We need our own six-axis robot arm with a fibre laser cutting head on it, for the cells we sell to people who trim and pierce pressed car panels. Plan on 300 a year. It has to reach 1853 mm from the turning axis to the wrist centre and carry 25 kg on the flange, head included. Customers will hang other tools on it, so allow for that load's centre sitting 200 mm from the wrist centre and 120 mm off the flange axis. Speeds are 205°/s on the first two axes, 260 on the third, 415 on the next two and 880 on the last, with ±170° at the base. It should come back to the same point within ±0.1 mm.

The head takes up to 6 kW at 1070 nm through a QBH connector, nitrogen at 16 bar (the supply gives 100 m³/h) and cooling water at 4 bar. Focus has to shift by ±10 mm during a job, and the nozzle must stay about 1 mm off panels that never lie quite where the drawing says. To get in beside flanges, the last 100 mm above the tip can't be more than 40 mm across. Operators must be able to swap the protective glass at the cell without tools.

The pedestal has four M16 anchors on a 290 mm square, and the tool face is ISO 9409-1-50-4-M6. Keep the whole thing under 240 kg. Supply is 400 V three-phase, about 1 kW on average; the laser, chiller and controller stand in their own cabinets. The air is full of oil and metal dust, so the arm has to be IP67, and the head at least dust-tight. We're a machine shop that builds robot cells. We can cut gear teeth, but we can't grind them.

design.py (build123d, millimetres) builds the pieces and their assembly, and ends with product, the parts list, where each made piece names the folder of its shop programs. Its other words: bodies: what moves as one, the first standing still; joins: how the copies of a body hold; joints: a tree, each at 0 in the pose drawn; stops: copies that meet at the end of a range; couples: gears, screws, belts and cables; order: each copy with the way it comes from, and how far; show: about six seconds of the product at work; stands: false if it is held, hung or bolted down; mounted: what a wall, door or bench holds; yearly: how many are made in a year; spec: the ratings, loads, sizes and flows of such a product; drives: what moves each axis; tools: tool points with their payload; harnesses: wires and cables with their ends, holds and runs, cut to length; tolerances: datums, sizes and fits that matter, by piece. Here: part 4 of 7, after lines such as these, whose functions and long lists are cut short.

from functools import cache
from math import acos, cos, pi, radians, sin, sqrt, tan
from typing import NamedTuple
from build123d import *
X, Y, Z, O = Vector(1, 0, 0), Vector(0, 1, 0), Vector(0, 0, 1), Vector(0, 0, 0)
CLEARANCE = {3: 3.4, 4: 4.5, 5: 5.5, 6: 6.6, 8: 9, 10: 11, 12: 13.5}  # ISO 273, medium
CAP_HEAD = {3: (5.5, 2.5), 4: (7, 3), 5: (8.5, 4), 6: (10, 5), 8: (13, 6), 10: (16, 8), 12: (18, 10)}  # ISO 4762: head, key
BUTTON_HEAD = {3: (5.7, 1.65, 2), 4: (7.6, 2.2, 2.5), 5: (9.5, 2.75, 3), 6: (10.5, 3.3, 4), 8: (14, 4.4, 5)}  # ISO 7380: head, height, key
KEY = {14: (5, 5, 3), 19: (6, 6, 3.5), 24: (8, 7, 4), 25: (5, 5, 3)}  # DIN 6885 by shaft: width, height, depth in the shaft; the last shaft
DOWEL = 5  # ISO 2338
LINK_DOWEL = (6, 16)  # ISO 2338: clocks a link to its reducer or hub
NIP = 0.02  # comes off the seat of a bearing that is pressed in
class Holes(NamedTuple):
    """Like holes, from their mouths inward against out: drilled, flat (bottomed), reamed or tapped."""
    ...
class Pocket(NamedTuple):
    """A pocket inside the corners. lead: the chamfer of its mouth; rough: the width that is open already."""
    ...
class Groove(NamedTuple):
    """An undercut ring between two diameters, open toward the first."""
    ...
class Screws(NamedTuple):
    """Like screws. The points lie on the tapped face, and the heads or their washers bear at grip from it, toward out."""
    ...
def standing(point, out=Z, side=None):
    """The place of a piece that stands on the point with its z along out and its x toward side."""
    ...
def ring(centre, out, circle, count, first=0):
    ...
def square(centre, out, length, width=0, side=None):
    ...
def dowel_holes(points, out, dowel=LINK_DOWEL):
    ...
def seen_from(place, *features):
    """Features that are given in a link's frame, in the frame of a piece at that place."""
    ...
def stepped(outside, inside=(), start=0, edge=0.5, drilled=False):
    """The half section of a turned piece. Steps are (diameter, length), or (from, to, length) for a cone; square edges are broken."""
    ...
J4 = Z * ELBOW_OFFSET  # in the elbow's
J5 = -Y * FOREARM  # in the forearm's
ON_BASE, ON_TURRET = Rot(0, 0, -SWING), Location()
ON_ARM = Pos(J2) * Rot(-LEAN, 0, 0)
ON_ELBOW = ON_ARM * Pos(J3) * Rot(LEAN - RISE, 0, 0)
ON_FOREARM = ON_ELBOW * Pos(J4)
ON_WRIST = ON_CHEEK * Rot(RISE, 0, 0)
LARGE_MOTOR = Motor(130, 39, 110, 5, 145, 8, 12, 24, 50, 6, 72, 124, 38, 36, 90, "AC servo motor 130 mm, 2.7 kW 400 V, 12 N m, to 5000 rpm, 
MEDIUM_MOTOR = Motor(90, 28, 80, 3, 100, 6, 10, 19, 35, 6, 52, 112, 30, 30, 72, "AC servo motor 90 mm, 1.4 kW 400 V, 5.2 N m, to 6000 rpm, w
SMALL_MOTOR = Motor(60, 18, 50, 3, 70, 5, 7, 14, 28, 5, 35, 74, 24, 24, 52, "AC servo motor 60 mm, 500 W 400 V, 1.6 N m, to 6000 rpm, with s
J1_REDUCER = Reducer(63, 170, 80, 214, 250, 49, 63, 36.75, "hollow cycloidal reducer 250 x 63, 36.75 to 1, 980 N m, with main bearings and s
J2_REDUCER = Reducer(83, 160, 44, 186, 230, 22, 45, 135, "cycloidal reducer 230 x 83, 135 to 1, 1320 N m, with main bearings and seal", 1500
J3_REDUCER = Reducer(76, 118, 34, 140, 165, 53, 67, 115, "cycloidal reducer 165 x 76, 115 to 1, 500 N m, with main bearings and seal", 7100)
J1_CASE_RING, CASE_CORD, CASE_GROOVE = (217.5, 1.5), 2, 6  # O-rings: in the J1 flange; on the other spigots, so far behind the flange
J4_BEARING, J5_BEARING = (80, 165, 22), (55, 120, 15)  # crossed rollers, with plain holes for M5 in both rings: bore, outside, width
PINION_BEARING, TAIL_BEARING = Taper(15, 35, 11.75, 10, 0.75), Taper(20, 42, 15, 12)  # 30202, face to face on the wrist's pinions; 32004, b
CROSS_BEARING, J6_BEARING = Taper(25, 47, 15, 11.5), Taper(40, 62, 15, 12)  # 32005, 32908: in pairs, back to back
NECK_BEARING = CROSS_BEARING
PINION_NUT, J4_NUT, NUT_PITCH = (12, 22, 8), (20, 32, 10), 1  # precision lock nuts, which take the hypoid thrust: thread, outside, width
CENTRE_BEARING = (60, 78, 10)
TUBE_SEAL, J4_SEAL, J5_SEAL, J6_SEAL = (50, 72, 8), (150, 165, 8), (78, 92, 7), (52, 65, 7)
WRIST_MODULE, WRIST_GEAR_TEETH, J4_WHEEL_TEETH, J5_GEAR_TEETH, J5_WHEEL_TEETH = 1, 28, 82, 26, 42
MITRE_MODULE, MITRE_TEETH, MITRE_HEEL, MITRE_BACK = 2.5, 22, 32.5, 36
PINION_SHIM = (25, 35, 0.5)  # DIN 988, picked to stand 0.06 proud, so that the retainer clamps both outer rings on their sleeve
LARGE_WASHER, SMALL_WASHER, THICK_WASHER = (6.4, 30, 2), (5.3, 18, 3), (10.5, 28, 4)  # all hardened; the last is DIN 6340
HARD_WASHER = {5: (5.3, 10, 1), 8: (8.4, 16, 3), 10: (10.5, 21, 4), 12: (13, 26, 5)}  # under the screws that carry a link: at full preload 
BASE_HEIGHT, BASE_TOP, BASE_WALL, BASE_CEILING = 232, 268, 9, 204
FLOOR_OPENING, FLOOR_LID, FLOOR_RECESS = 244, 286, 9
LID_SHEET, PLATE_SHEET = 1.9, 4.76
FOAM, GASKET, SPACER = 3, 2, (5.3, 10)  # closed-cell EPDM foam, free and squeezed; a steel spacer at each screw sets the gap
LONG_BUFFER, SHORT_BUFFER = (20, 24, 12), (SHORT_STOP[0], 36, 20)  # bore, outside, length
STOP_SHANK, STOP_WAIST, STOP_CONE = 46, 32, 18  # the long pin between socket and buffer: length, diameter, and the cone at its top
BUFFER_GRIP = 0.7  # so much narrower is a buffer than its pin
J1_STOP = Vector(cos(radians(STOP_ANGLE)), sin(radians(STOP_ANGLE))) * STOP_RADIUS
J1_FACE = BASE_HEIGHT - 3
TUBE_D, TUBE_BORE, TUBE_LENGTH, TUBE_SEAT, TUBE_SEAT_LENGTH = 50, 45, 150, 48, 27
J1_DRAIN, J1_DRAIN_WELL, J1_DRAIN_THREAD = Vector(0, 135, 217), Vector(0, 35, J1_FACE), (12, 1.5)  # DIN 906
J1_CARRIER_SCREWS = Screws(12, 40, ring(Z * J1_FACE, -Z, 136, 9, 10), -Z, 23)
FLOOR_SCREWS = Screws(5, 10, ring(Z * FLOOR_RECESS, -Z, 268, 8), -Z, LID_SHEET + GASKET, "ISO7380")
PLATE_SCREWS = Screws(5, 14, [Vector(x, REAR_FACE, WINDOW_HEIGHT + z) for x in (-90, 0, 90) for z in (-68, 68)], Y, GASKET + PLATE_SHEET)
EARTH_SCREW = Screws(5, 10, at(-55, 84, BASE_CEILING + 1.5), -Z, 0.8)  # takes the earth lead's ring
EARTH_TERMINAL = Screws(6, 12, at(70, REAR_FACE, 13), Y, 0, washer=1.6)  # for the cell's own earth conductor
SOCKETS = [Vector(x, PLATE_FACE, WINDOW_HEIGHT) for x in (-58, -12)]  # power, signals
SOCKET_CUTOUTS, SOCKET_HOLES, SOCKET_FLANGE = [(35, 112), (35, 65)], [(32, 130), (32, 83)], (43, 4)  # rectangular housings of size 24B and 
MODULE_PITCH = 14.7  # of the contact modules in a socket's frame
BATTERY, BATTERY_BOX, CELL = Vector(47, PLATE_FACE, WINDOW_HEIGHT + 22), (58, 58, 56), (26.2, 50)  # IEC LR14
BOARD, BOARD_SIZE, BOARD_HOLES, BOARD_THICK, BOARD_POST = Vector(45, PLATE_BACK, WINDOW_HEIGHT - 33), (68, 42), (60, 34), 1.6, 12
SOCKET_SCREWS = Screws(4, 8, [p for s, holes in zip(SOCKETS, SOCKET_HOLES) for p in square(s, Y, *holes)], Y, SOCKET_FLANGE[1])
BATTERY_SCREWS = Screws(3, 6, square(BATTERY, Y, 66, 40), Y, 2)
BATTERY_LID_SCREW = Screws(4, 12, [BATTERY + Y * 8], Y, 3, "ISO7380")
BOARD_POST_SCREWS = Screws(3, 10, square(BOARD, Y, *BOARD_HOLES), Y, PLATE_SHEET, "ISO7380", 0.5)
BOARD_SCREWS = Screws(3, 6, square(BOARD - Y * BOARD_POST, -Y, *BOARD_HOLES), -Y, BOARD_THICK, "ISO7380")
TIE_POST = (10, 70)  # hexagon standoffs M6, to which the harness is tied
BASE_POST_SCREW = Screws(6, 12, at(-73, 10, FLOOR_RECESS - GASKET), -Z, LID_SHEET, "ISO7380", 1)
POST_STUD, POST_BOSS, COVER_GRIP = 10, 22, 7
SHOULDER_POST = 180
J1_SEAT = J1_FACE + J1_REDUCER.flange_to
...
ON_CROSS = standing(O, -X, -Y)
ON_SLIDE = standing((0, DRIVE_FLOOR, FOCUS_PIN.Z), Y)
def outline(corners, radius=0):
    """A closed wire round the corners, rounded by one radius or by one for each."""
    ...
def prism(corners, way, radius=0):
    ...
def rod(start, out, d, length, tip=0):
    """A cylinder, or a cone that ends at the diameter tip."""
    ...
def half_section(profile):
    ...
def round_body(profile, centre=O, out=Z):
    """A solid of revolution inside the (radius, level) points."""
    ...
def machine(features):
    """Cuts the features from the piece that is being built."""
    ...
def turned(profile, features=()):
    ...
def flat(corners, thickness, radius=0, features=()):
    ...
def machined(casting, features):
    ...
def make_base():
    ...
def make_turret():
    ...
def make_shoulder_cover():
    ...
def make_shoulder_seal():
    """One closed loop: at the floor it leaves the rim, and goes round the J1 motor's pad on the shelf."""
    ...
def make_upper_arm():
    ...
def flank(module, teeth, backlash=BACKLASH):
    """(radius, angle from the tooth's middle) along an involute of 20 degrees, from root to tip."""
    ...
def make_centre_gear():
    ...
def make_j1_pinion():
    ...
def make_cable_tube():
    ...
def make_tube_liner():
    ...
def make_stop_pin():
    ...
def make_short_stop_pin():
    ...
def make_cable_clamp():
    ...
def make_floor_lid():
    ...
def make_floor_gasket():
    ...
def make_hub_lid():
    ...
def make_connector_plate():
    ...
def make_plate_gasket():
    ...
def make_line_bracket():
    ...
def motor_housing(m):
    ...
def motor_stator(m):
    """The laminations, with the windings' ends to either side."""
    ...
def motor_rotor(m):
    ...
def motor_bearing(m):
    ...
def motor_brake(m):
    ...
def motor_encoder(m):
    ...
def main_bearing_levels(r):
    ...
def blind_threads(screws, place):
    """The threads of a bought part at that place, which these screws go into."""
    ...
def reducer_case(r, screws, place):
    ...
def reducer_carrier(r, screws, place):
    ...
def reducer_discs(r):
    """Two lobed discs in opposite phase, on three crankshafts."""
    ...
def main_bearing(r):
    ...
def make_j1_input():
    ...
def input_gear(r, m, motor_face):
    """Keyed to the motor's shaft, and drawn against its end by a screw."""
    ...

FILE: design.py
def wrist_pinion(heel, toe, head, reach):
    """z = 0 lies on the gear case's rear face; the teeth run from head to reach."""
    journal, collar = PINION_GEAR + WRIST_GEAR_LENGTH + 0.5, PINION_DEPTH - PINION_BEARING.inset
    tail = [(PINION_NUT[0], PINION_THREAD[1] - PINION_THREAD[0]), (SMALL_MOTOR.shaft - 0.01, journal - PINION_THREAD[1])]
    steps = [(PINION_BEARING.bore, collar - journal), (20, 5), (20, 17, head - collar - 5), (heel, toe, reach - head)]
    with BuildPart() as pinion:
        revolve(half_section(stepped(tail + steps, start=PINION_THREAD[0])), Axis.Z)
        machine([keyway(SMALL_MOTOR.shaft, PINION_KEY_LEVEL, KEY_LENGTH)])
    return pinion.part


def mitre_gear(shaft, features):
    """Cut on its shaft, and lapped with its mate to run without backlash. The cone's apex is the origin."""
    pitch, small = MITRE_MODULE * MITRE_TEETH / 2, 0.7
    heel, up = Vector(pitch, 0, pitch), Vector(1, 0, -1).normalized()
    side = [(r * cos(a) - pitch * sqrt(2), r * sin(a)) for r, a in flank(MITRE_MODULE, MITRE_TEETH * sqrt(2), 0)]
    left, right = ([heel + up * h + Y * w * way for h, w in side] for way in (-1, 1))
    root = heel - up * 1.25 * MITRE_MODULE

    def section(size):
        a, b = [p * size for p in left], [p * size for p in right]
        return Wire([Edge.make_spline(a), Edge.make_line(a[-1], b[-1]), Edge.make_spline(b[::-1]), *Wire.make_polygon([b[0], b[0] - up, a[0] - up, a[0]], False).edges()])

    tooth = Solid.make_loft([section(small), section(0.995)], True)
    cone = [(root.X * (small - 0.01), root.Z * (small - 0.01)), (root.X, root.Z)]
    with BuildPart() as gear:
        revolve(half_section([(0, cone[0][1]), *cone, *stepped(shaft, start=MITRE_HEEL)[1:-1]]), Axis.Z)
        add([Rot(0, 0, 360 * k / MITRE_TEETH) * tooth for k in range(MITRE_TEETH)])
        machine(features)
    return gear.part


def make_cross_shaft_gear():
    shaft = [(45, 1.5), (31, MITRE_BACK - MITRE_HEEL - 1.5), (CROSS_BEARING.bore, -J5_GEAR_FACE - MITRE_BACK - 0.5), (SERRATION[0] + NIP, SERRATION[1])]
    return mitre_gear(shaft, blind_threads(CROSS_SHAFT_SCREW, ON_CROSS))


def make_flange_gear():
    collar = J6_CUPS[0] - J6_BEARING.width
    holes = [*blind_threads(FLANGE_SCREWS, ON_J6), *seen_from(ON_J6, dowel_holes([FLANGE_CLOCK], -Y, FLANGE_DOWEL))]
    return mitre_gear([(45, collar - MITRE_HEEL), (J6_BEARING.bore, J6_JOURNAL_END - collar)], holes)


# ---------------------------------------------------------------- Bearings, seals and fasteners


@cache
def bearing_ring(size, outer, rollers=False):
    """The row of balls or crossed rollers is drawn as one ridge on the inner ring."""
    bore, outside, width = size
    middle, ball = (bore + outside) / 4, min((outside - bore) / 7, width * 0.28)
    gap = 0.25 if rollers else ball * 0.65
    start, end = (middle + gap, outside / 2) if outer else (bore / 2, middle - gap)
    with BuildPart() as race:
        with BuildSketch(Plane.XZ) as section:
            with Locations(((start + end) / 2, width / 2)):
                Rectangle(end - start, width)
            chamfer(section.vertices().group_by(Axis.X)[-1 if outer else 0], 0.5)
            with Locations((middle, width / 2)):
                mode = Mode.SUBTRACT if outer else Mode.ADD
                RegularPolygon(ball + 0.1 * outer, 4, mode=mode) if rollers else Circle(ball + 0.06 * outer, mode=mode)
        revolve(axis=Axis.Z)
    return race.part


def taper_cup(b):
    """Its back lies on z = 0."""
    outside, section = b.outside / 2, (b.outside - b.bore) / 2
    return turned([(outside - 0.39 * section, 0), (outside - 0.5, 0), (outside, 0.5), (outside, b.cup), (outside - 0.16 * section, b.cup)])


def taper_cone(b):
    """With its rollers as one ridge."""
    bore, section = b.bore / 2, (b.outside - b.bore) / 2
    ridge = [(0.26, b.inset), (0.26, 0.22 * b.cup), (0.64, 0.15 * b.cup), (0.81, 0.89 * b.cup), (0.49, 0.96 * b.cup), (0.49, b.width)]
    return turned([(bore, b.inset), *[(bore + share * section, z) for share, z in ridge], (bore + 0.5, b.width), (bore, b.width - 0.5)])


def bolted_ring(size, outer, screws, place):
    sink = [screws.sunk(9.5, size[2] - screws.grip)] * outer
    return machined(bearing_ring(size, outer, True), seen_from(place, screws.cleared(), *sink))


@cache
def lip_seal(size):
    shaft, outside, width = size
    section = [(0.93, 0), (1, 0.1), (1, 0.9), (0.93, 1), (0.75, 1), (0.75, 0.3), (0.4, 0.3), (0.4, 0.92), (0.2, 0.92), (0, 0.76), (0, 0.66), (0.2, 0.3), (0.2, 0)]
    return turned([(shaft / 2 + a * (outside - shaft) / 2, b * width) for a, b in section])


@cache
def o_ring(d, cord):
    """It lies in a groove above z = 0."""
    with BuildPart() as seal:
        with Locations((0, 0, 0.4 * cord)):
            Torus(d / 2, cord / 2)
    return seal.part


def spigot_ring(bore, cord):
    return o_ring(bore - 0.8 * cord, cord)


def in_groove(cord, top):
    return Pos(0, 0, top - cord * (2 / 3 + 0.4))


@cache
def sleeve(bore, outside, length):
    return turned(stepped([(outside, length)], [(bore, length)], edge=0))


@cache
def key(shaft, length, round_ends=True):
    width, height, depth = KEY[shaft]
    with BuildPart() as piece:
        with BuildSketch(Plane.YZ.offset(shaft / 2 - depth)):
            SlotOverall(length, width, rotation=90) if round_ends else Rectangle(width, length)
        extrude(amount=height)
    return piece.part


@cache
def screw(standard, size, length):
    shank = [(size * 0.4, -length), (size / 2, size * 0.1 - length), (size / 2, 0)]
    with BuildPart() as piece:
        if standard == "ISO4762":
            (head, socket), top = CAP_HEAD[size], size
            add(round_body(shank + [(head / 2, 0), (head / 2, 0.9 * size), (head / 2 - 0.1 * size, size)]))
        elif standard == "thumb":
            (head, top, waist, free), socket = THUMB_SCREW, CAP_HEAD[size][1]
            add(round_body(shank[:2] + [(size / 2, -free), (waist / 2, -free), (waist / 2, 0), (head / 2, 0), (head / 2, top - 0.5), (head / 2 - 0.5, top)]))
            machine([Groove([Z * top * 0.6], Z, head + 1, head * 0.6, top * 0.45)])
        elif standard == "ISO7380":
            head, top, socket = BUTTON_HEAD[size]
            add(round_body(shank + [(head / 2, 0), (head / 2, 0.15 * top), (head * 0.42, 0.6 * top), (head * 0.26, top)]))
        else:
            top, socket = 0, size / 2
            add(round_body(shank))
        with BuildSketch(Plane.XY.offset(top)):
            RegularPolygon(socket / 2, 6, major_radius=False)
        extrude(amount=-size * 0.45, mode=Mode.SUBTRACT)
    return piece.part


def lock_nut(bore, outside, width):
    """With four slots for a pin spanner; its locking pads are left off."""
    with BuildPart() as nut:
        revolve(half_section(stepped([(outside, width)], [(bore, width)])), Axis.Z)
        with PolarLocations(outside / 2, 4):
            Box(4, outside / 8, 2 * width, mode=Mode.SUBTRACT)
    return nut.part


def make_pinion_lock_nut():
    return lock_nut(*PINION_NUT)


def make_j4_lock_nut():
    return lock_nut(*J4_NUT)


def hex_body(flats, start, end, profile=(), bores=()):
    """A hexagon between two levels, on a turned body."""
    with BuildPart() as piece:
        with BuildSketch(Plane.XY.offset(start)):
            RegularPolygon(flats / 2, 6, major_radius=False)
        extrude(amount=end - start)
        if profile:
            add(round_body(profile))
        if bores:
            add([rod(Z * low, Z, d, high - low) for d, low, high in bores], mode=Mode.SUBTRACT)
    return piece.part


def make_tie_post():
    return hex_body(TIE_POST[0], 0, TIE_POST[1], bores=[(6, 0, 14), (6, TIE_POST[1] - 14, TIE_POST[1])])


def stud_post(length):
    return hex_body(TIE_POST[0], 0, length, [(3, -POST_STUD), (3, 0)], [(6, length - 14, length)])


def make_bracket_post():
    return stud_post(BRACKET_POST)


def make_shoulder_cover_post():
    return stud_post(SHOULDER_POST)


def make_elbow_cover_post():
    return stud_post(ELBOW_POST)


def make_board_post():
    return hex_body(5.5, 0, BOARD_POST, bores=[(3, 0, BOARD_POST)])


def make_conduit_gland():
    return hex_body(36, 0, 6, [(GLAND_THREAD[0] / 2, -9), (GLAND_THREAD[0] / 2, 6), (19, 6), (19, GLAND_LENGTH - 3), (17, GLAND_LENGTH)], [(GLAND_BORE, -9, GLAND_LENGTH - 12), (CLAMP_BORE, GLAND_LENGTH - 12, GLAND_LENGTH)])

def make_round_socket():
    return hex_body(19, 0, 5, [(SOCKET_THREAD[0] / 2, -8), (SOCKET_THREAD[0] / 2, 5), (7, 5), (7, 16)], [(9, 8, 16)])


def make_user_socket():
    return hex_body(19, 0, 5, [(SOCKET_THREAD[0] / 2, -8), (SOCKET_THREAD[0] / 2, 5), (7, 5), (7, 16)], [(9, 8, 16), (9, -8, 0)])


def make_socket_cap():
    return turned(stepped([(18, 12), (15, 4), (18, 11)], [(13.6, 11), (0, 16)]))


def make_air_outlet():
    return hex_body(13, 0, 6, [(PORT_THREAD[0] / 2, -14), (PORT_THREAD[0] / 2, 6), (6.5, 6), (6.5, 16)], [(4, -14, 16)])


def make_breather():
    return hex_body(14, 0, 4, [(PORT_THREAD[0] / 2, -6), (PORT_THREAD[0] / 2, 4), (6.5, 4), (6, 8)], [(4, -6, 5)])


def swivel_elbow(hose):
    """Its thread points to -z, and the hose leaves toward +x."""
    with BuildPart() as elbow:
        add(hex_body(12, 0, 5, [(PORT_THREAD[0] / 2, -5), (PORT_THREAD[0] / 2, 5), (6, 5), (6, ELBOW_REACH)]))
        add(rod((-7, 0, ELBOW_REACH), X, 14, 7 + ELBOW_MOUTH))
        add([rod(-Z * 5, Z, 5, ELBOW_REACH + 5), rod((-3, 0, ELBOW_REACH), X, hose, 3 + ELBOW_MOUTH)], mode=Mode.SUBTRACT)
    return elbow.part


def make_eye_bolt():
    """DIN 580 M10."""
    with BuildPart() as bolt:
        add(round_body([(5, -17), (5, 0), (12.5, 0), (12.5, 3), (8, 8)]))
        with Locations((0, 0, 22.5)):
            Torus(16, 5, rotation=(90, 0, 0))
    return bolt.part


def make_stop_buffer():
    return sleeve(LONG_BUFFER[0] - BUFFER_GRIP, *LONG_BUFFER[1:])


def make_short_stop_buffer():
    return sleeve(SHORT_BUFFER[0] - BUFFER_GRIP, *SHORT_BUFFER[1:])


@cache
def end_cap(d, height):
    return turned(stepped([(d, height)], [(d - 5, height - 2), (0, 2)]))


# ---------------------------------------------------------------- Electrical parts


def base_socket(cutout, holes, modules):
    """A bulkhead housing with its contact modules and locking lever pins."""
    contacts = [Vector(x * 9, (k - (modules - 1) / 2) * MODULE_PITCH + y, 18) for k in range(modules) for x in (-1, 0, 1) for y in (-3, 3)]
    with BuildPart() as socket:
        with BuildSketch():
            RectangleRounded(SOCKET_FLANGE[0], holes[1] + 10, 4)
            with GridLocations(*holes, 2, 2):
                Circle(CLEARANCE[4] / 2, mode=Mode.SUBTRACT)
        extrude(amount=SOCKET_FLANGE[1])
        add(prism(square(O, Z, SOCKET_FLANGE[0], holes[1] - 10), Z * 28, 5))
        add(prism(square(O, Z, cutout[0] - 1, cutout[1] - 1), -Z * SOCKET_BACK, 2))
        add(rod((0, -holes[1] / 2, 18), Y, 7, holes[1]))
        machine([Pocket(square(Z * 28, Z, *cutout), Z, 3, 10), Holes(contacts, Z, 4, 8, "flat")])
    return socket.part


def make_power_socket():
    return base_socket(SOCKET_CUTOUTS[0], SOCKET_HOLES[0], 6)


def make_signal_socket():
    return base_socket(SOCKET_CUTOUTS[1], SOCKET_HOLES[1], 3)


def make_battery_box():
    with BuildPart() as box:
        with BuildSketch():
            RectangleRounded(73, 62, 4)
            with GridLocations(66, 40, 2, 2):
                Circle(CLEARANCE[3] / 2, mode=Mode.SUBTRACT)
        extrude(amount=2)
        add(prism(square(Z * 8, Z, *BATTERY_BOX[:2]), -Z * BATTERY_BOX[2], 4))
        machine([Holes(square(Z * 8, Z, CELL_PITCH), Z, CELL[0] + 0.3, CELL[1], "flat"), Holes([Z * 8], Z, 4, 10, "flat")])
    return box.part


def make_battery_lid():
    return flat(square(O, Z, *BATTERY_BOX[:2]), 3, 4, [Holes([Z * 3], Z, CLEARANCE[4], 4)])


def make_battery_cell():
    return turned(stepped([(CELL[0], CELL[1] - 1.5), (7, 1.5)]))


def make_encoder_board():
    return flat(square(O, Z, *BOARD_SIZE), BOARD_THICK, 0, [Holes(square(O, -Z, *BOARD_HOLES), -Z, 3.2, 2)])


def make_head_board():
    return flat(square(O, Z, *HEAD_BOARD_SIZE), BOARD_THICK, 0, [Holes([Vector(*p) for p in HEAD_BOARD_HOLES], -Z, 3.2, 2)])


# ---------------------------------------------------------------- Bought parts of the head


def make_fibre_socket():
    """QBH, with its fluted locking ring."""
    with BuildPart() as socket:
        revolve(half_section(stepped([(QBH_THREAD[0], 10), (48, 24), (55, 27), (55, 36, 11)], [(20, 22), (24, 50)], -10, 1)), Axis.Z)
        add([rod(p, Z, 5, 27) for p in ring(Z * 24, Z, 58, 12)], mode=Mode.SUBTRACT)
    return socket.part


def make_fibre_plug():
    """The cooling water passes round it between two nipples on its collar."""
    mouths = [p - BEAM - Z * CAP_TOP for p in PLUG_NIPPLES]
    with BuildPart() as plug:
        revolve(half_section(stepped([(24, 50), (50, 12), (30, 22), (26, 130), (26, 20, 8), (20, 9, PLUG_TOP - CAP_TOP - 234)], start=12)), Axis.Z)
        add([rod(p, -Z, 8.5, 15) for p in mouths])
        machine([Groove([Z * 71], Z, 33, 45, 6), Holes(mouths, Z, 4, 18, "flat"), Holes(mouths, Z, WATER_HOSE, 10, "flat")])
    return plug.part


def plano_convex(focal_length):
    """Plano-convex inside a flat land; the convex side faces the parallel beam."""
    radius = (SILICA - 1) * focal_length
    crown = LENS_EDGE + radius - sqrt(radius**2 - APERTURE**2 / 4)
    with BuildPart() as lens:
        with BuildSketch(Plane.XZ):
            with BuildLine():
                Polyline((0, crown), (0, 0), (LENS_D / 2, 0), (LENS_D / 2, LENS_EDGE), (APERTURE / 2, LENS_EDGE))
                TangentArc((0, crown), (APERTURE / 2, LENS_EDGE), tangent=(1, 0))
            make_face()
        revolve(axis=Axis.Z)
    return lens.part


def make_centring_plunger():
    with BuildPart() as plunger:
        add(screw("ISO4026", *PLUNGER))
        add(rod(-Z * PLUNGER[1], -Z, *PLUNGER_PIN))
    return plunger.part


def make_lens_ring():
    return turned(stepped([(LENS_D, 4), (LENS_THREAD[0], 4)], [(APERTURE + 0.5, 8)], edge=0))


def make_ceramic_contact():
    """The nozzle's threaded bush, with the pin that takes its signal up to the ceramic's face."""
    outside, start, end = CERAMIC_BUSH
    with BuildPart() as contact:
        revolve(half_section(stepped([(outside, end - start)], [(NOZZLE_THREAD[0], end - start)], start, 0)), Axis.Z)
        add(rod(X * CONTACT.X, Z, CERAMIC_PIN, start + 2))
    return contact.part


def make_ceramic_ring():
    start = CERAMIC_BUSH[1]
    with BuildPart() as ceramic:
        revolve(half_section(stepped([CERAMIC_COLLAR, (12.3, CERAMIC_LENGTH - CERAMIC_COLLAR[1])], [(7, start), (8.4, CERAMIC_LENGTH - start)], edge=0)), Axis.Z)
        add(make_ceramic_contact(), mode=Mode.SUBTRACT)
        machine([o_ring_groove(*CERAMIC_RING), Holes(LOCATING_POINTS, -Z, LOCATING_PIN[0] + 0.25, LOCATING_REACH + 0.3, "flat")])
    return ceramic.part


def make_focus_slide():
    """Base, guide cheeks and stepper; y runs down the head, and the table's middle is the origin."""
    with BuildPart() as slide:
        add(prism(square((0, -16), Z, 38, 76), Z * 3, 6))
        add(prism(square((0, -4), Z, 24, 52), Z * 17))
        add(prism(square((0, -30, 14), Y, 24), -Y * 44, 3))
        machine([Pocket(square(Z * 17, Z, 9, 2 * FOCUS_TRAVEL + 12), Z, 0, 18), Pocket(square(Z * 14, Z, 18.1, 2 * FOCUS_TRAVEL + 12), Z, 0, 10.1)])
        machine(seen_from(ON_SLIDE, SLIDE_SCREWS.cleared()))
    return slide.part


def make_focus_table():
    reach = FOCUS_PIN.Y - DRIVE_FLOOR
    with BuildPart() as table:
        add(prism(square(Z * 3.95, Z, 18, 12), Z * 10))
        add(prism(square(Z * reach, Z, *FOCUS_POST), Z * FOCUS_SCREW.grip))
        add(rod(Z * reach, Z, CLEARANCE[3], FOCUS_SCREW.grip), mode=Mode.SUBTRACT)
    return table.part


def make_height_amplifier():
    """It stands on the head's side, with y down."""
    height, width, length = AMPLIFIER_SIZE
    with BuildPart() as box:
        add(prism(square(O, Z, width, length), Z * height, 2))
        add(prism(square(X * 22, Z, 13, length), Z * 3, 2))
        add([rod((0, -length / 2, 13), -Y, 14, 10), rod((0, length / 2, 13), Y, 6.4, 8)])
        machine(seen_from(standing(AMPLIFIER, -X), AMPLIFIER_SCREWS.cleared()))
    return box.part


def make_sensor_jack():
    return hex_body(8, 0, 2, [(JACK_PIN[0] / 2, -JACK_PIN[1]), (JACK_PIN[0] / 2, -5), (3, -5), (3, 2), (3.2, 2), (3.2, 8)])


# ---------------------------------------------------------------- Bought pieces in their sizes


def make_gasket_spacer():
    return sleeve(*SPACER, GASKET)


def make_board_post_washer():
    return sleeve(3.2, 7, 0.5)


def make_post_screw_washer():
    return sleeve(6.7, 11, 1)


def make_grease_screw_washer():
    return sleeve(8.7, 14, 1)


def make_j2_carrier_washer():
    return sleeve(*HARD_WASHER[J2_CARRIER_SCREWS.size])


def make_j3_carrier_washer():
    return sleeve(*HARD_WASHER[J3_CARRIER_SCREWS.size])


def make_forearm_root_washer():
    return sleeve(*HARD_WASHER[ROOT_SCREWS.size])


def make_j5_hub_washer():
    return sleeve(*HARD_WASHER[J5_HUB_SCREWS.size])


def make_earth_washer():
    return sleeve(6.4, 12, 1.6)


def make_j1_reducer_case():
    return reducer_case(J1_REDUCER, J1_CASE_SCREWS, ON_J1)


def make_j1_reducer_carrier():
    return reducer_carrier(J1_REDUCER, J1_CARRIER_SCREWS, ON_J1)


def make_j1_cycloid_discs():
    return reducer_discs(J1_REDUCER)


def make_j1_main_bearing():
    return main_bearing(J1_REDUCER)


def make_j1_o_ring():
    return o_ring(J1_REDUCER.bore + 16, 3)


def make_j1_case_o_ring():
    return o_ring(*J1_CASE_RING)


def make_centre_bearing_inner_ring():
    return bearing_ring(CENTRE_BEARING, False)


def make_centre_bearing_outer_ring():
    return bearing_ring(CENTRE_BEARING, True)


def make_tube_seal():
    return lip_seal(TUBE_SEAL)


def make_large_motor_housing():
    return motor_housing(LARGE_MOTOR)


def make_large_motor_stator():
    return motor_stator(LARGE_MOTOR)


def make_large_motor_rotor():
    return motor_rotor(LARGE_MOTOR)


def make_large_motor_bearing():
    return motor_bearing(LARGE_MOTOR)


def make_large_motor_brake():
    return motor_brake(LARGE_MOTOR)


def make_large_motor_encoder():
    return motor_encoder(LARGE_MOTOR)


def make_large_motor_o_ring():
    return o_ring(LARGE_MOTOR.pilot + 5.5, 1.5)


def make_medium_motor_housing():
    return motor_housing(MEDIUM_MOTOR)


def make_medium_motor_stator():
    return motor_stator(MEDIUM_MOTOR)


def make_medium_motor_rotor():
    return motor_rotor(MEDIUM_MOTOR)


def make_medium_motor_bearing():
    return motor_bearing(MEDIUM_MOTOR)


def make_medium_motor_brake():
    return motor_brake(MEDIUM_MOTOR)


def make_medium_motor_encoder():
    return motor_encoder(MEDIUM_MOTOR)


def make_medium_motor_o_ring():
    return o_ring(MEDIUM_MOTOR.pilot + 5.5, 1.5)


def make_small_motor_housing():
    return motor_housing(SMALL_MOTOR)


def make_small_motor_stator():
    return motor_stator(SMALL_MOTOR)


def make_small_motor_rotor():
    return motor_rotor(SMALL_MOTOR)


def make_small_motor_bearing():
    return motor_bearing(SMALL_MOTOR)


def make_small_motor_brake():
    return motor_brake(SMALL_MOTOR)


def make_small_motor_encoder():
    return motor_encoder(SMALL_MOTOR)


def make_small_motor_o_ring():
    return o_ring(SMALL_MOTOR.pilot + 5.5, 1.5)


def make_j2_reducer_case():
    return reducer_case(J2_REDUCER, J2_CASE_SCREWS, ON_J2)


def make_j2_reducer_carrier():
    return reducer_carrier(J2_REDUCER, J2_CARRIER_SCREWS, ON_J2_CARRIER)


def make_j2_cycloid_discs():
    return reducer_discs(J2_REDUCER)


def make_j2_main_bearing():
    return main_bearing(J2_REDUCER)


def make_j2_reducer_input():
    return input_gear(J2_REDUCER, LARGE_MOTOR, J2_MOTOR.X - J2_FACE)


def make_j2_o_ring():
    return o_ring(J2_REDUCER.bore + 16, 3)


def make_j2_case_o_ring():
    return spigot_ring(J2_REDUCER.body, CASE_CORD)


def make_core_plug():
    return end_cap(CORE_HOLE, 6)


def make_clamp_pad():
    return flat(square(O, Z, CLAMP_BORE - 1.4, CLAMP[2]), CLAMP_PAD, 2)


def make_j3_reducer_case():
    return reducer_case(J3_REDUCER, J3_CASE_SCREWS, ON_J3)


def make_j3_reducer_carrier():
    return reducer_carrier(J3_REDUCER, J3_CARRIER_SCREWS, ON_J3_CARRIER)


def make_j3_cycloid_discs():
    return reducer_discs(J3_REDUCER)


def make_j3_main_bearing():
    return main_bearing(J3_REDUCER)


def make_j3_reducer_input():
    return input_gear(J3_REDUCER, MEDIUM_MOTOR, J3_MOTOR.X - J3_FACE)


def make_j3_o_ring():
    return o_ring(J3_REDUCER.bore + 16, 3)


def make_j3_case_o_ring():
    return spigot_ring(J3_REDUCER.body, CASE_CORD)


def make_input_gear_screw():
    return screw("ISO4762", 6, 16)


def make_j4_bearing_outer_ring():
    return bolted_ring(J4_BEARING, True, J4_BEARING_SCREWS, Pos(J4) * ON_J4_BEARING)


def make_j4_bearing_inner_ring():
    return bolted_ring(J4_BEARING, False, J4_HUB_SCREWS._replace(points=J4_HUB_SCREWS.points + J4_RING_SCREWS.points), ON_J4_BEARING)


def make_j4_seal():
    return lip_seal(J4_SEAL)


def make_j4_pinion_spacer():
    return sleeve(20.1, 30, J4_CUPS[1] - J4_CUPS[0])


def make_j4_housing_cap():
    return end_cap(TAIL_BEARING.outside, 6)


def make_neck_bearing_outer_ring():
    return taper_cup(NECK_BEARING)


def make_neck_bearing_inner_ring():
    return taper_cone(NECK_BEARING)


def make_tail_bearing_outer_ring():
    return taper_cup(TAIL_BEARING)


def make_tail_bearing_inner_ring():
    return taper_cone(TAIL_BEARING)


def make_pinion_bearing_outer_ring():
    return taper_cup(PINION_BEARING)


def make_pinion_bearing_inner_ring():
    return taper_cone(PINION_BEARING)


def make_pinion_key():
    return key(SMALL_MOTOR.shaft, KEY_LENGTH)


def make_small_end_washer():
    return sleeve(*SMALL_WASHER)


def make_small_end_screw():
    return screw("ISO7380", 5, 16)


def make_large_end_washer():
    return sleeve(*LARGE_WASHER)


def make_large_end_screw():
    return screw("ISO7380", 6, 12)


def make_j4_housing_dowel():
    return turned(stepped([(DOWEL, 16)]))


def make_gear_case_dowel():
    return turned(stepped([(DOWEL, 24)]))


def make_j5_hypoid_pinion():
    return wrist_pinion(*PINION_HEADS[0])


def make_j6_hypoid_pinion():
    return wrist_pinion(*PINION_HEADS[1])


def make_pinion_spacer():
    return sleeve(15.1, 20, PINION_SPACER)


def make_pinion_shim():
    return sleeve(*PINION_SHIM)


def make_j5_seal():
    return lip_seal(J5_SEAL)


def make_j5_bearing_outer_ring():
    return bolted_ring(J5_BEARING, True, J5_BEARING_SCREWS, Pos(J5) * ON_J5_BEARING)


def make_j5_bearing_inner_ring():
    return bolted_ring(J5_BEARING, False, J5_HUB_SCREWS, ON_J5_BEARING)


def make_j5_seal_track():
    return turned(stepped([(J5_SEAL[0], J5_TRACK[1])], [J5_TRACK]))


def make_cross_bearing_outer_ring():
    return taper_cup(CROSS_BEARING)


def make_cross_bearing_inner_ring():
    return taper_cone(CROSS_BEARING)


def make_cross_shaft_spacer():
    return sleeve(25.1, 30, CROSS_SPACER)


def make_cross_shaft_washer():
    return sleeve(*THICK_WASHER)


def make_j6_shim():
    return sleeve(*J6_SHIM)


def make_flange_dowel():
    return turned(stepped([FLANGE_DOWEL]))


def make_link_dowel():
    return turned(stepped([LINK_DOWEL]))


def make_j6_bearing_outer_ring():
    return taper_cup(J6_BEARING)


def make_j6_bearing_inner_ring():
    return taper_cone(J6_BEARING)


def make_j6_seal():
    return lip_seal(J6_SEAL)


def make_tool_dowel():
    return turned(stepped([(FLANGE_PIN, 16)]))


def make_head_dowel():
    return turned(stepped([(DOWEL, 16)]))


def make_water_plug():
    return screw("ISO4026", PLUG_THREAD[0], 8)


def make_j1_drain_plug():
    return screw("ISO4026", J1_DRAIN_THREAD[0], 10)


def make_collimating_lens():
    return plano_convex(FOCAL_LENGTHS[0])


def make_focusing_lens():
    return plano_convex(FOCAL_LENGTHS[1])


def make_centring_screw():
    return screw("ISO4026", 4, 25)


def make_head_board_spacer():
    return sleeve(3.2, 6, HEAD_BOARD_POST)


def make_window_seal():
    """It lies on the window, with its lips drawn free; the spring between them is left off."""
    bore, outside, half = (size / 2 for size in WINDOW_RING)
    middle, back = half - WINDOW_SQUEEZE / 2, LENS_D / 2
    side = [(outside - 0.05, 0.45), (back, 0.45), (back, 1), (bore + 0.9, half), (bore, 0.95), (bore, 0.6), (back - 0.5, 0.6)]
    return turned([(r, middle + z) for r, z in side] + [(r, middle - z) for r, z in side[::-1]])


def make_drawer_o_ring():
    """Stretched round the root of a tray."""
    reach = 0.4 * DRAWER_CORD
    path = outline(square(Y * (HEAD_FRONT - BEAM.Y + reach), Y, *[size + 2 * reach for size in TRAY]), SLOT_CORNER + reach)
    with BuildPart() as seal:
        with BuildSketch(Plane(path @ 0, z_dir=path % 0)):
            Circle(DRAWER_CORD / 2)
        sweep(path=path)
    return seal.part


def make_protective_window():
    return turned(stepped([(LENS_D, WINDOW_THICK)], edge=0.2))


def make_sensor_contact():
    """Its plunger is drawn pressed in by 1 of its 1.5 of stroke."""
    d, length = CONTACT_SIZE
    return turned(stepped([(0.2, 0.6, 0.3), (0.6, 1.2), (d, length - 1.5)], edge=0))


def make_contact_sleeve():
    return sleeve(*CONTACT_SLEEVE)


def make_ceramic_locating_pin():
    return turned(stepped([LOCATING_PIN], [(0.9, LOCATING_PIN[1])], edge=0.1))


def make_cone_o_ring():
    return spigot_ring(FOCUS_BORE, CONE_CORD)


def make_ceramic_o_ring():
    return o_ring(*CERAMIC_RING)


def make_gas_elbow():
    with BuildPart() as elbow:
        add(swivel_elbow(GAS_BORE))
        add(standing(Z * ELBOW_REACH, X) * hex_body(15, ELBOW_MOUTH / 2, ELBOW_MOUTH, bores=[(GAS_BORE, 0, ELBOW_MOUTH)]))
    return elbow.part


def make_hose_elbow():
    return swivel_elbow(WATER_HOSE)


# ---------------------------------------------------------------- Where the copies stand

OVER, HALF_TOOTH = Rot(180, 0, 0), Rot(0, 0, 180 / WRIST_GEAR_TEETH)
MOTOR_SIZES = [LARGE_MOTOR] * 2 + [MEDIUM_MOTOR] + [SMALL_MOTOR] * 3
MOTORS = [standing(J1_MOTOR, Z, -X), standing(J2_MOTOR, X, -Z), ON_ELBOW * standing(J3_MOTOR, X), ON_ELBOW * standing(J4_MOTOR, SLANT, -ASIDE), *[ON_FOREARM * standing(p, Y) for p in WRIST_MOTORS]]
ROTORS = [standing(J1_MOTOR, Z, J1_MOTOR_WAY), standing(J2_MOTOR, X), MOTORS[2], ON_ELBOW * standing(J4_MOTOR, SLANT, Y) * HALF_TOOTH]
ROTORS += [ON_FOREARM * standing(p, Y, way) * Rot(0, 0, 180 / teeth) for p, way, teeth in zip(WRIST_MOTORS, SPUR_WAYS, (J5_GEAR_TEETH, WRIST_GEAR_TEETH))]
PINIONS = [ON_ELBOW * ON_J4_PAD, *[ON_FOREARM * standing(p, -Y, way) for p, way in zip(WRIST_PINIONS, SPUR_WAYS)]]
PINION_BEARINGS = [p * standing(Z * z, out) for p in PINIONS[1:] for z, out in ((PINION_DEPTH, -Z), (PINION_FIRST, Z))]
ON_NECK_BEARING, ON_TAIL_BEARING = (PINIONS[0] * standing(Z * z, out) for z, out in zip(J4_CUPS, (-Z, Z)))
CROSS_BEARINGS = [ON_WRIST * ON_CROSS * standing(Z * (MITRE_BACK + CROSS_BEARING.width + z), out) for z, out in ((0, -Z), (CROSS_SPACER, Z))]
J6_BEARINGS = [ON_WRIST * ON_J6 * standing(Z * z, out) for z, out in zip(J6_CUPS, (-Z, Z))]
ON_J1_PINION = ROTORS[0] * Pos(0, 0, -LARGE_MOTOR.shaft_length - 1)
WRIST_GEARS = [p * Pos(0, 0, -SMALL_MOTOR.shaft_length - 0.5) for p in ROTORS[3:]] + [PINIONS[2] * Pos(0, 0, PINION_GEAR)]
SMALL_ENDS = [p * OVER for p in WRIST_GEARS[:3]]
TIE_POSTS = [(ON_BASE, BASE_POST_SCREW), (ON_TURRET, TURRET_POST_SCREW), (ON_ELBOW, ELBOW_POST_SCREW), (ON_FOREARM, FOREARM_POST_SCREW)]
TUBES = [Pos(0, 0, J1_FACE), ON_FOREARM * standing(Y * (HUB_BACK + 8), Y)]
ON_J1_STOP = ON_BASE * Pos(J1_STOP + Z * BASE_HEIGHT)
SHORT_STOPS = [*[standing(p, -X) for p in J2_STOPS], ON_ELBOW * standing(J3_STOP, -X)]


def on_beam(level):
    return ON_WRIST * Pos(BEAM + Z * level)


CELLS = [on_beam(COLLIMATOR_LEVEL) * Rot(0, 0, 180), on_beam(FOCUS_LEVEL)]
WINDOWS = [on_beam(z) * standing(out * (TRAY[1] / 2 - WINDOW_SEAT), out) for z, out in ((UPPER_DRAWER, Z), (LOWER_DRAWER, -Z))]
ON_CONE = on_beam(HEAD_BOTTOM) * OVER
# Cap screws are of class 12.9, button heads of 10.9. All go in with medium thread lock, which also seals the holes that are tapped through;
# those whose heads bear straight on aluminium get half of their torque
SCREWS = {  # name: body, frame, patterns
    "J1 carrier screw": ("base", ON_BASE, J1_CARRIER_SCREWS),
    "Floor screw": ("base", ON_BASE, FLOOR_SCREWS),
    "Plate screw": ("base", ON_BASE, PLATE_SCREWS),
    "Socket screw": ("base", ON_BASE, SOCKET_SCREWS),
    "Battery box screw": ("base", ON_BASE, BATTERY_SCREWS),
    "Battery lid screw": ("base", ON_BASE, BATTERY_LID_SCREW),
    "Board post screw": ("base", ON_BASE, BOARD_POST_SCREWS),
    "Board screw": ("base", ON_BASE, BOARD_SCREWS),
    "Earth screw": ("base", ON_BASE, EARTH_SCREW),
    "Earth terminal screw": ("base", ON_BASE, EARTH_TERMINAL),
    "Base post screw": ("base", ON_BASE, BASE_POST_SCREW),

    "J1 case screw": ("turret", ON_TURRET, J1_CASE_SCREWS),
    "Centre gear screw": ("J1 input", ON_TURRET, CENTRE_GEAR_SCREWS),
    "J1 motor screw": ("turret", ON_TURRET, J1_MOTOR_SCREWS),
    "J2 case screw": ("turret", ON_TURRET, J2_CASE_SCREWS),
    "J2 motor screw": ("turret", ON_TURRET, J2_MOTOR_SCREWS),
    "Turret post screw": ("turret", ON_TURRET, TURRET_POST_SCREW),
    "Turret grease screw": ("turret", ON_TURRET, J1_GREASE_SCREW, J2_GREASE_SCREW),
    "Shoulder cover screw": ("turret", ON_TURRET, SHOULDER_COVER_SCREWS),
    "Shelf screw": ("turret", ON_TURRET, SHELF_SCREWS),
    "Shoulder plug screw": ("turret", ON_TURRET, *SHOULDER_PLUG_SCREWS),
    "Bracket screw": ("turret", ON_TURRET, BRACKET_SCREWS),
    "J2 carrier screw": ("upper arm", ON_ARM, J2_CARRIER_SCREWS),
    "J3 carrier screw": ("upper arm", ON_ARM, J3_CARRIER_SCREWS),
    "Drain screw": ("upper arm", ON_ARM, DRAIN_SCREWS),
    "Hub lid screw": ("upper arm", ON_ARM, HUB_LID_SCREWS),
    "Arm plug screw": ("upper arm", ON_ARM, ARM_PLUG_SCREW),
    "Clamp screw": ("upper arm", ON_ARM, CLAMP_SCREWS),
    "Cable cover screw": ("upper arm", ON_ARM, *CABLE_COVER_SCREWS),
    "J3 case screw": ("elbow", ON_ELBOW, J3_CASE_SCREWS),
    "J3 motor screw": ("elbow", ON_ELBOW, J3_MOTOR_SCREWS),
    "J4 bearing screw": ("elbow", ON_ELBOW, J4_BEARING_SCREWS),
    "J4 housing screw": ("elbow", ON_ELBOW, J4_HOUSING_SCREWS),
    "J4 motor screw": ("elbow", ON_ELBOW, J4_MOTOR_SCREWS),
    "Guide screw": ("elbow", ON_ELBOW, GUIDE_SCREWS),
    "Guide ring screw": ("elbow", ON_ELBOW, RING_SCREWS),
    "Elbow post screw": ("elbow", ON_ELBOW, ELBOW_POST_SCREW),
    "Elbow grease screw": ("elbow", ON_ELBOW, J3_GREASE_SCREW, J4_GREASE_SCREW, J4_DRAIN_SCREW),
    "Elbow cover screw": ("elbow", ON_ELBOW, ELBOW_COVER_SCREWS),
    "Cover plug screw": ("elbow", ON_ELBOW, *COVER_PLUG_SCREWS),
    "Casing plug screw": ("elbow", ON_ELBOW, *CASING_PLUG_SCREWS),
    "J4 hub screw": ("forearm", ON_FOREARM, J4_HUB_SCREWS),
    "J4 ring screw": ("forearm", ON_FOREARM, J4_RING_SCREWS),
    "Forearm root screw": ("forearm", ON_FOREARM, ROOT_SCREWS),
    "Gear case screw": ("forearm", ON_FOREARM, CASE_SCREWS),
    "Motor plate screw": ("forearm", ON_FOREARM, MOTOR_PLATE_SCREWS),
    "Pinion retainer screw": ("forearm", ON_FOREARM, KEEPER_SCREWS),
    "Wrist motor screw": ("forearm", ON_FOREARM, WRIST_MOTOR_SCREWS),
    "Forearm cover screw": ("forearm", ON_FOREARM, HATCH_SCREWS),
    "Forearm post screw": ("forearm", ON_FOREARM, FOREARM_POST_SCREW),
    "J5 bearing screw": ("forearm", ON_FOREARM, J5_BEARING_SCREWS),
    "Gear cover screw": ("forearm", ON_FOREARM, GEAR_COVER_SCREWS),
    "Wrist grease screw": ("forearm", ON_FOREARM, WRIST_GREASE_SCREW, WRIST_DRAIN_SCREW),
    "J5 hub screw": ("wrist", ON_WRIST, J5_HUB_SCREWS),
    "Wrist cap screw": ("wrist", ON_WRIST, WRIST_CAP_SCREWS),
    "Retainer screw": ("wrist", ON_WRIST, RETAINER_SCREWS),
    "J6 drain screw": ("wrist", ON_WRIST, J6_DRAIN_SCREW),
    "Cross shaft screw": ("cross shaft", ON_WRIST, CROSS_SHAFT_SCREW),
    "Flange screw": ("flange", ON_WRIST, FLANGE_SCREWS),
    "Tool screw": ("flange", ON_WRIST, TOOL_SCREWS),
    "Head screw": ("flange", ON_WRIST, HEAD_SCREWS),
    "Back plate screw": ("flange", ON_WRIST, BACK_PLATE_SCREWS),
    "Head cap screw": ("flange", ON_WRIST, HEAD_CAP_SCREWS),
    "Cone screw": ("flange", ON_WRIST, CONE_SCREWS),
    "Upper drawer screw": ("flange", ON_WRIST, UPPER_DRAWER_SCREWS),
    "Lower drawer screw": ("flange", ON_WRIST, LOWER_DRAWER_SCREWS),
    "Amplifier screw": ("flange", ON_WRIST, AMPLIFIER_SCREWS),
    "Slide screw": ("flange", ON_WRIST, SLIDE_SCREWS),
    "Head board screw": ("flange", ON_WRIST, HEAD_BOARD_SCREWS),
    "Focus screw": ("focus lens", ON_WRIST, FOCUS_SCREW),
}
CLOCKED = {  # a bolt circle: the piece that its dowel is pressed into
    "J1 carrier screw": "J1 reducer carrier-1",
    "J1 case screw": "J1 reducer case-1",
    "J2 case screw": "J2 reducer case-1",
    "J2 carrier screw": "J2 reducer carrier-1",
    "J3 carrier screw": "J3 reducer carrier-1",
    "J3 case screw": "J3 reducer case-1",
    "Forearm root screw": "Forearm hub-1",
}
WASHERS = {  # a washer: the screws that it lies under
    "J2 carrier washer": ["J2 carrier screw"],
    "J3 carrier washer": ["J3 carrier screw"],
    "J5 hub washer": ["J5 hub screw"],
    "Board post washer": ["Board post screw"],
    "Post screw washer": ["Base post screw", "Turret post screw", "Elbow post screw", "Forearm post screw", "Shoulder cover screw", "Elbow cover screw"],
    "Grease screw washer": ["Turret grease screw", "Drain screw", "Elbow grease screw", "Wrist grease screw", "J6 drain screw"],
}


def copies(shape, places):
    return [place * shape for place in places]


def screws(name):
    _, frame, *patterns = SCREWS[name]
    return [frame * place * Pos(0, 0, s.washer) * screw(s.standard, s.size, s.length) for s in patterns for place in s.places()]


def on_screws(where, *names):
    """The places of washers, under these screws' heads or at their feet."""
    return [SCREWS[name][1] * place for name in names for s in SCREWS[name][2:] for place in where(s)]


if __name__ == "__main__":
    assembly = Compound(
        children=[
            ON_BASE * make_base(),  # Base-1
            ON_BASE * Pos(0, 0, FLOOR_RECESS - GASKET) * make_floor_gasket(),  # Floor gasket-1
            ON_BASE * Pos(0, 0, FLOOR_RECESS - GASKET - LID_SHEET) * make_floor_lid(),  # Floor lid-1
            ON_BASE * ON_PLATE * make_plate_gasket(),  # Plate gasket-1
            ON_BASE * ON_PLATE * make_connector_plate(),  # Connector plate-1
            ON_BASE * standing(SOCKETS[0], Y) * make_power_socket(),  # Power socket-1
            ON_BASE * standing(SOCKETS[1], Y) * make_signal_socket(),  # Signal socket-1
            ON_BASE * standing(BATTERY, Y) * make_battery_box(),  # Battery box-1
            *copies(make_battery_cell(), [ON_BASE * standing(p, Y) for p in square(BATTERY + Y * (8 - CELL[1]), Y, CELL_PITCH)]),  # Battery cell
            ON_BASE * standing(BATTERY + Y * 8, Y) * make_battery_lid(),  # Battery lid-1
            *copies(make_board_post(), [ON_BASE * standing(p, -Y) for p in BOARD_POST_SCREWS.points]),  # Board post
            ON_BASE * standing(BOARD - Y * BOARD_POST, -Y) * make_encoder_board(),  # Encoder board-1
            *copies(make_tie_post(), [frame * standing(s.points[0], -s.out) for frame, s in TIE_POSTS]),  # Tie post
            ON_J1_STOP * make_stop_pin(),  # Stop pin-1
            ON_J1_STOP * Pos(0, 0, STOP_SHANK) * make_stop_buffer(),  # Stop buffer-1
            ON_BASE * standing(J1_DRAIN, Y) * make_j1_drain_plug(),  # J1 drain plug-1
            *copies(make_link_dowel(), [frame * standing(s.dowel().points[0] - s.out * LINK_DOWEL[1] / 2, s.out) for _, frame, s in map(SCREWS.get, CLOCKED)]),  # Link dowel
            *copies(make_gasket_spacer(), on_screws(Screws.feet, "Floor screw")),  # Floor spacer
            *copies(make_gasket_spacer(), on_screws(Screws.feet, "Plate screw")),  # Plate spacer
            *copies(make_gasket_spacer(), on_screws(Screws.feet, "Forearm cover screw")),  # Hatch spacer
            *copies(make_board_post_washer(), on_screws(Screws.places, *WASHERS["Board post washer"])),  # Board post washer
            *copies(make_post_screw_washer(), on_screws(Screws.places, *WASHERS["Post screw washer"])),  # Post screw washer
            *copies(make_grease_screw_washer(), on_screws(Screws.places, *WASHERS["Grease screw washer"])),  # Grease screw washer
            *copies(make_j2_carrier_washer(), on_screws(Screws.places, "J2 carrier screw")),  # J2 carrier washer
            *copies(make_j3_carrier_washer(), on_screws(Screws.places, "J3 carrier screw")),  # J3 carrier washer
            *copies(make_forearm_root_washer(), on_screws(Screws.places, "Forearm root screw")),  # Forearm root washer
            *copies(make_j5_hub_washer(), on_screws(Screws.places, "J5 hub screw")),  # J5 hub washer
            ON_BASE * EARTH_TERMINAL.places()[0] * make_earth_washer(),  # Earth washer-1
            *copies(make_cable_tube(), TUBES),  # Cable tube
            *copies(make_tube_liner(), [p * standing(Z * (z - TUBE_SEAT_LENGTH), out) for p in TUBES for z, out in ((0, -Z), (TUBE_LENGTH, Z))]),  # Tube liner
            ON_J1 * make_j1_reducer_case(),  # J1 reducer case-1
            ON_BASE * ON_J1 * make_j1_reducer_carrier(),  # J1 reducer carrier-1
            ON_BASE * ON_J1 * make_j1_cycloid_discs(),  # J1 cycloid discs-1
            *copies(make_j1_main_bearing(), [ON_J1 * Pos(0, 0, z) for z in main_bearing_levels(J1_REDUCER)]),  # J1 main bearing
            ON_J1 * make_j1_input(),  # J1 reducer input-1
            ON_J1 * make_j1_o_ring(),  # J1 O-ring-1
            standing(Z * J1_SEAT, -Z) * make_j1_case_o_ring(),  # J1 case O-ring-1
            standing(Z * GEAR_LEVEL, Z, J1_MOTOR_WAY) * make_centre_gear(),  # Centre gear-1
            Pos(0, 0, GEAR_CEILING) * make_centre_bearing_inner_ring(),  # Centre bearing inner ring-1
            Pos(0, 0, GEAR_CEILING) * make_centre_bearing_outer_ring(),  # Centre bearing outer ring-1
            *copies(make_tube_seal(), [standing(Z * (GEAR_CEILING + CENTRE_BEARING[2] + TUBE_SEAL[2] + 1), -Z), ON_FOREARM * standing(Y * (CHAMBER_BACK + TUBE_SEAL[2]), -Y)]),  # Tube seal
            ON_TURRET * make_turret(),  # Turret-1
            Pos(EYE) * make_eye_bolt(),  # Eye bolt-1
            *copies(make_short_stop_pin(), SHORT_STOPS),  # Short stop pin
            *copies(make_short_stop_buffer(), SHORT_STOPS),  # Short stop buffer
            *copies(make_conduit_gland(), [standing(TURRET_GLAND, -X), ON_ELBOW * standing(ELBOW_GLAND, -X)]),  # Conduit gland
            ON_TURRET * make_shoulder_seal(),  # Shoulder cover seal-1
            *copies(make_shoulder_cover_post(), SHOULDER_STUDS.feet()),  # Shoulder cover post
            *copies(make_gasket_spacer(), on_screws(Screws.feet, "Shelf screw")),  # Shelf spacer
            ON_TURRET * make_shoulder_cover(),  # Shoulder cover-1
            *copies(make_bracket_post(), [standing(p, Y) for p in BRACKET_STUDS.points]),  # Bracket post
            ON_BRACKET * make_line_bracket(),  # Line bracket-1
            *copies(make_large_motor_housing(), MOTORS[:2]),  # Large motor housing
            *copies(make_large_motor_stator(), MOTORS[:2]),  # Large motor stator
            *copies(make_large_motor_rotor(), ROTORS[:2]),  # Large motor rotor
            *copies(make_large_motor_bearing(), [p * Pos(0, 0, z) for p in MOTORS[:2] for z in (0, LARGE_MOTOR.body - LARGE_MOTOR.flange)]),  # Large motor bearing
            *copies(make_large_motor_brake(), [p * Pos(0, 0, LARGE_MOTOR.body) for p in MOTORS[:2]]),  # Large motor brake
            *copies(make_large_motor_encoder(), [p * Pos(0, 0, LARGE_MOTOR.body + LARGE_MOTOR.brake) for p in MOTORS[:2]]),  # Large motor encoder
            *copies(make_large_motor_o_ring(), MOTORS[:2]),  # Large motor O-ring
            *copies(make_medium_motor_housing(), MOTORS[2:3]),  # Medium motor housing
            *copies(make_medium_motor_stator(), MOTORS[2:3]),  # Medium motor stator
            *copies(make_medium_motor_rotor(), ROTORS[2:3]),  # Medium motor rotor
            *copies(make_medium_motor_bearing(), [p * Pos(0, 0, z) for p in MOTORS[2:3] for z in (0, MEDIUM_MOTOR.body - MEDIUM_MOTOR.flange)]),  # Medium motor bearing
            *copies(make_medium_motor_brake(), [p * Pos(0, 0, MEDIUM_MOTOR.body) for p in MOTORS[2:3]]),  # Medium motor brake
            *copies(make_medium_motor_encoder(), [p * Pos(0, 0, MEDIUM_MOTOR.body + MEDIUM_MOTOR.brake) for p in MOTORS[2:3]]),  # Medium motor encoder
            *copies(make_medium_motor_o_ring(), MOTORS[2:3]),  # Medium motor O-ring
            *copies(make_small_motor_housing(), MOTORS[3:]),  # Small motor housing
            *copies(make_small_motor_stator(), MOTORS[3:]),  # Small motor stator
            *copies(make_small_motor_rotor(), ROTORS[3:]),  # Small motor rotor
            *copies(make_small_motor_bearing(), [p * Pos(0, 0, z) for p in MOTORS[3:] for z in (0, SMALL_MOTOR.body - SMALL_MOTOR.flange)]),  # Small motor bearing
            *copies(make_small_motor_brake(), [p * Pos(0, 0, SMALL_MOTOR.body) for p in MOTORS[3:]]),  # Small motor brake
            *copies(make_small_motor_encoder(), [p * Pos(0, 0, SMALL_MOTOR.body + SMALL_MOTOR.brake) for p in MOTORS[3:]]),  # Small motor encoder
            *copies(make_small_motor_o_ring(), MOTORS[3:]),  # Small motor O-ring
            ON_J1_PINION * make_j1_pinion(),  # J1 pinion-1
            ON_J2 * make_j2_reducer_case(),  # J2 reducer case-1
            ON_ARM * ON_J2_CARRIER * make_j2_reducer_carrier(),  # J2 reducer carrier-1
            ON_ARM * ON_J2_CARRIER * make_j2_cycloid_discs(),  # J2 cycloid discs-1
            *copies(make_j2_main_bearing(), [ON_J2 * Pos(0, 0, z) for z in main_bearing_levels(J2_REDUCER)]),  # J2 main bearing
            ON_J2 * make_j2_reducer_input(),  # J2 reducer input-1
            ON_J2 * make_j2_o_ring(),  # J2 O-ring-1
            ON_J2 * in_groove(CASE_CORD, J2_REDUCER.flange_to + CASE_GROOVE) * make_j2_case_o_ring(),  # J2 case O-ring-1
            ON_ARM * make_upper_arm(),  # Upper arm-1
            ON_ARM * standing(X * HUB_FACE, -X) * make_hub_lid(),  # Hub lid-1
            *copies(make_core_plug(), [ON_ARM * standing((GROOVE_FLOOR + 6, CABLE_Y, z), -X) for z in CORE_HOLES]),  # Core plug
            *copies(make_cable_clamp(), [ON_ARM * Pos(0, 0, z - CLAMP_LEVELS[0]) * ON_CLAMP for z in CLAMP_LEVELS]),  # Cable clamp
            *copies(make_clamp_pad(), [ON_ARM * standing((GROOVE_FLOOR, CABLE_Y, z), -X) for z in CLAMP_LEVELS]),  # Clamp pad
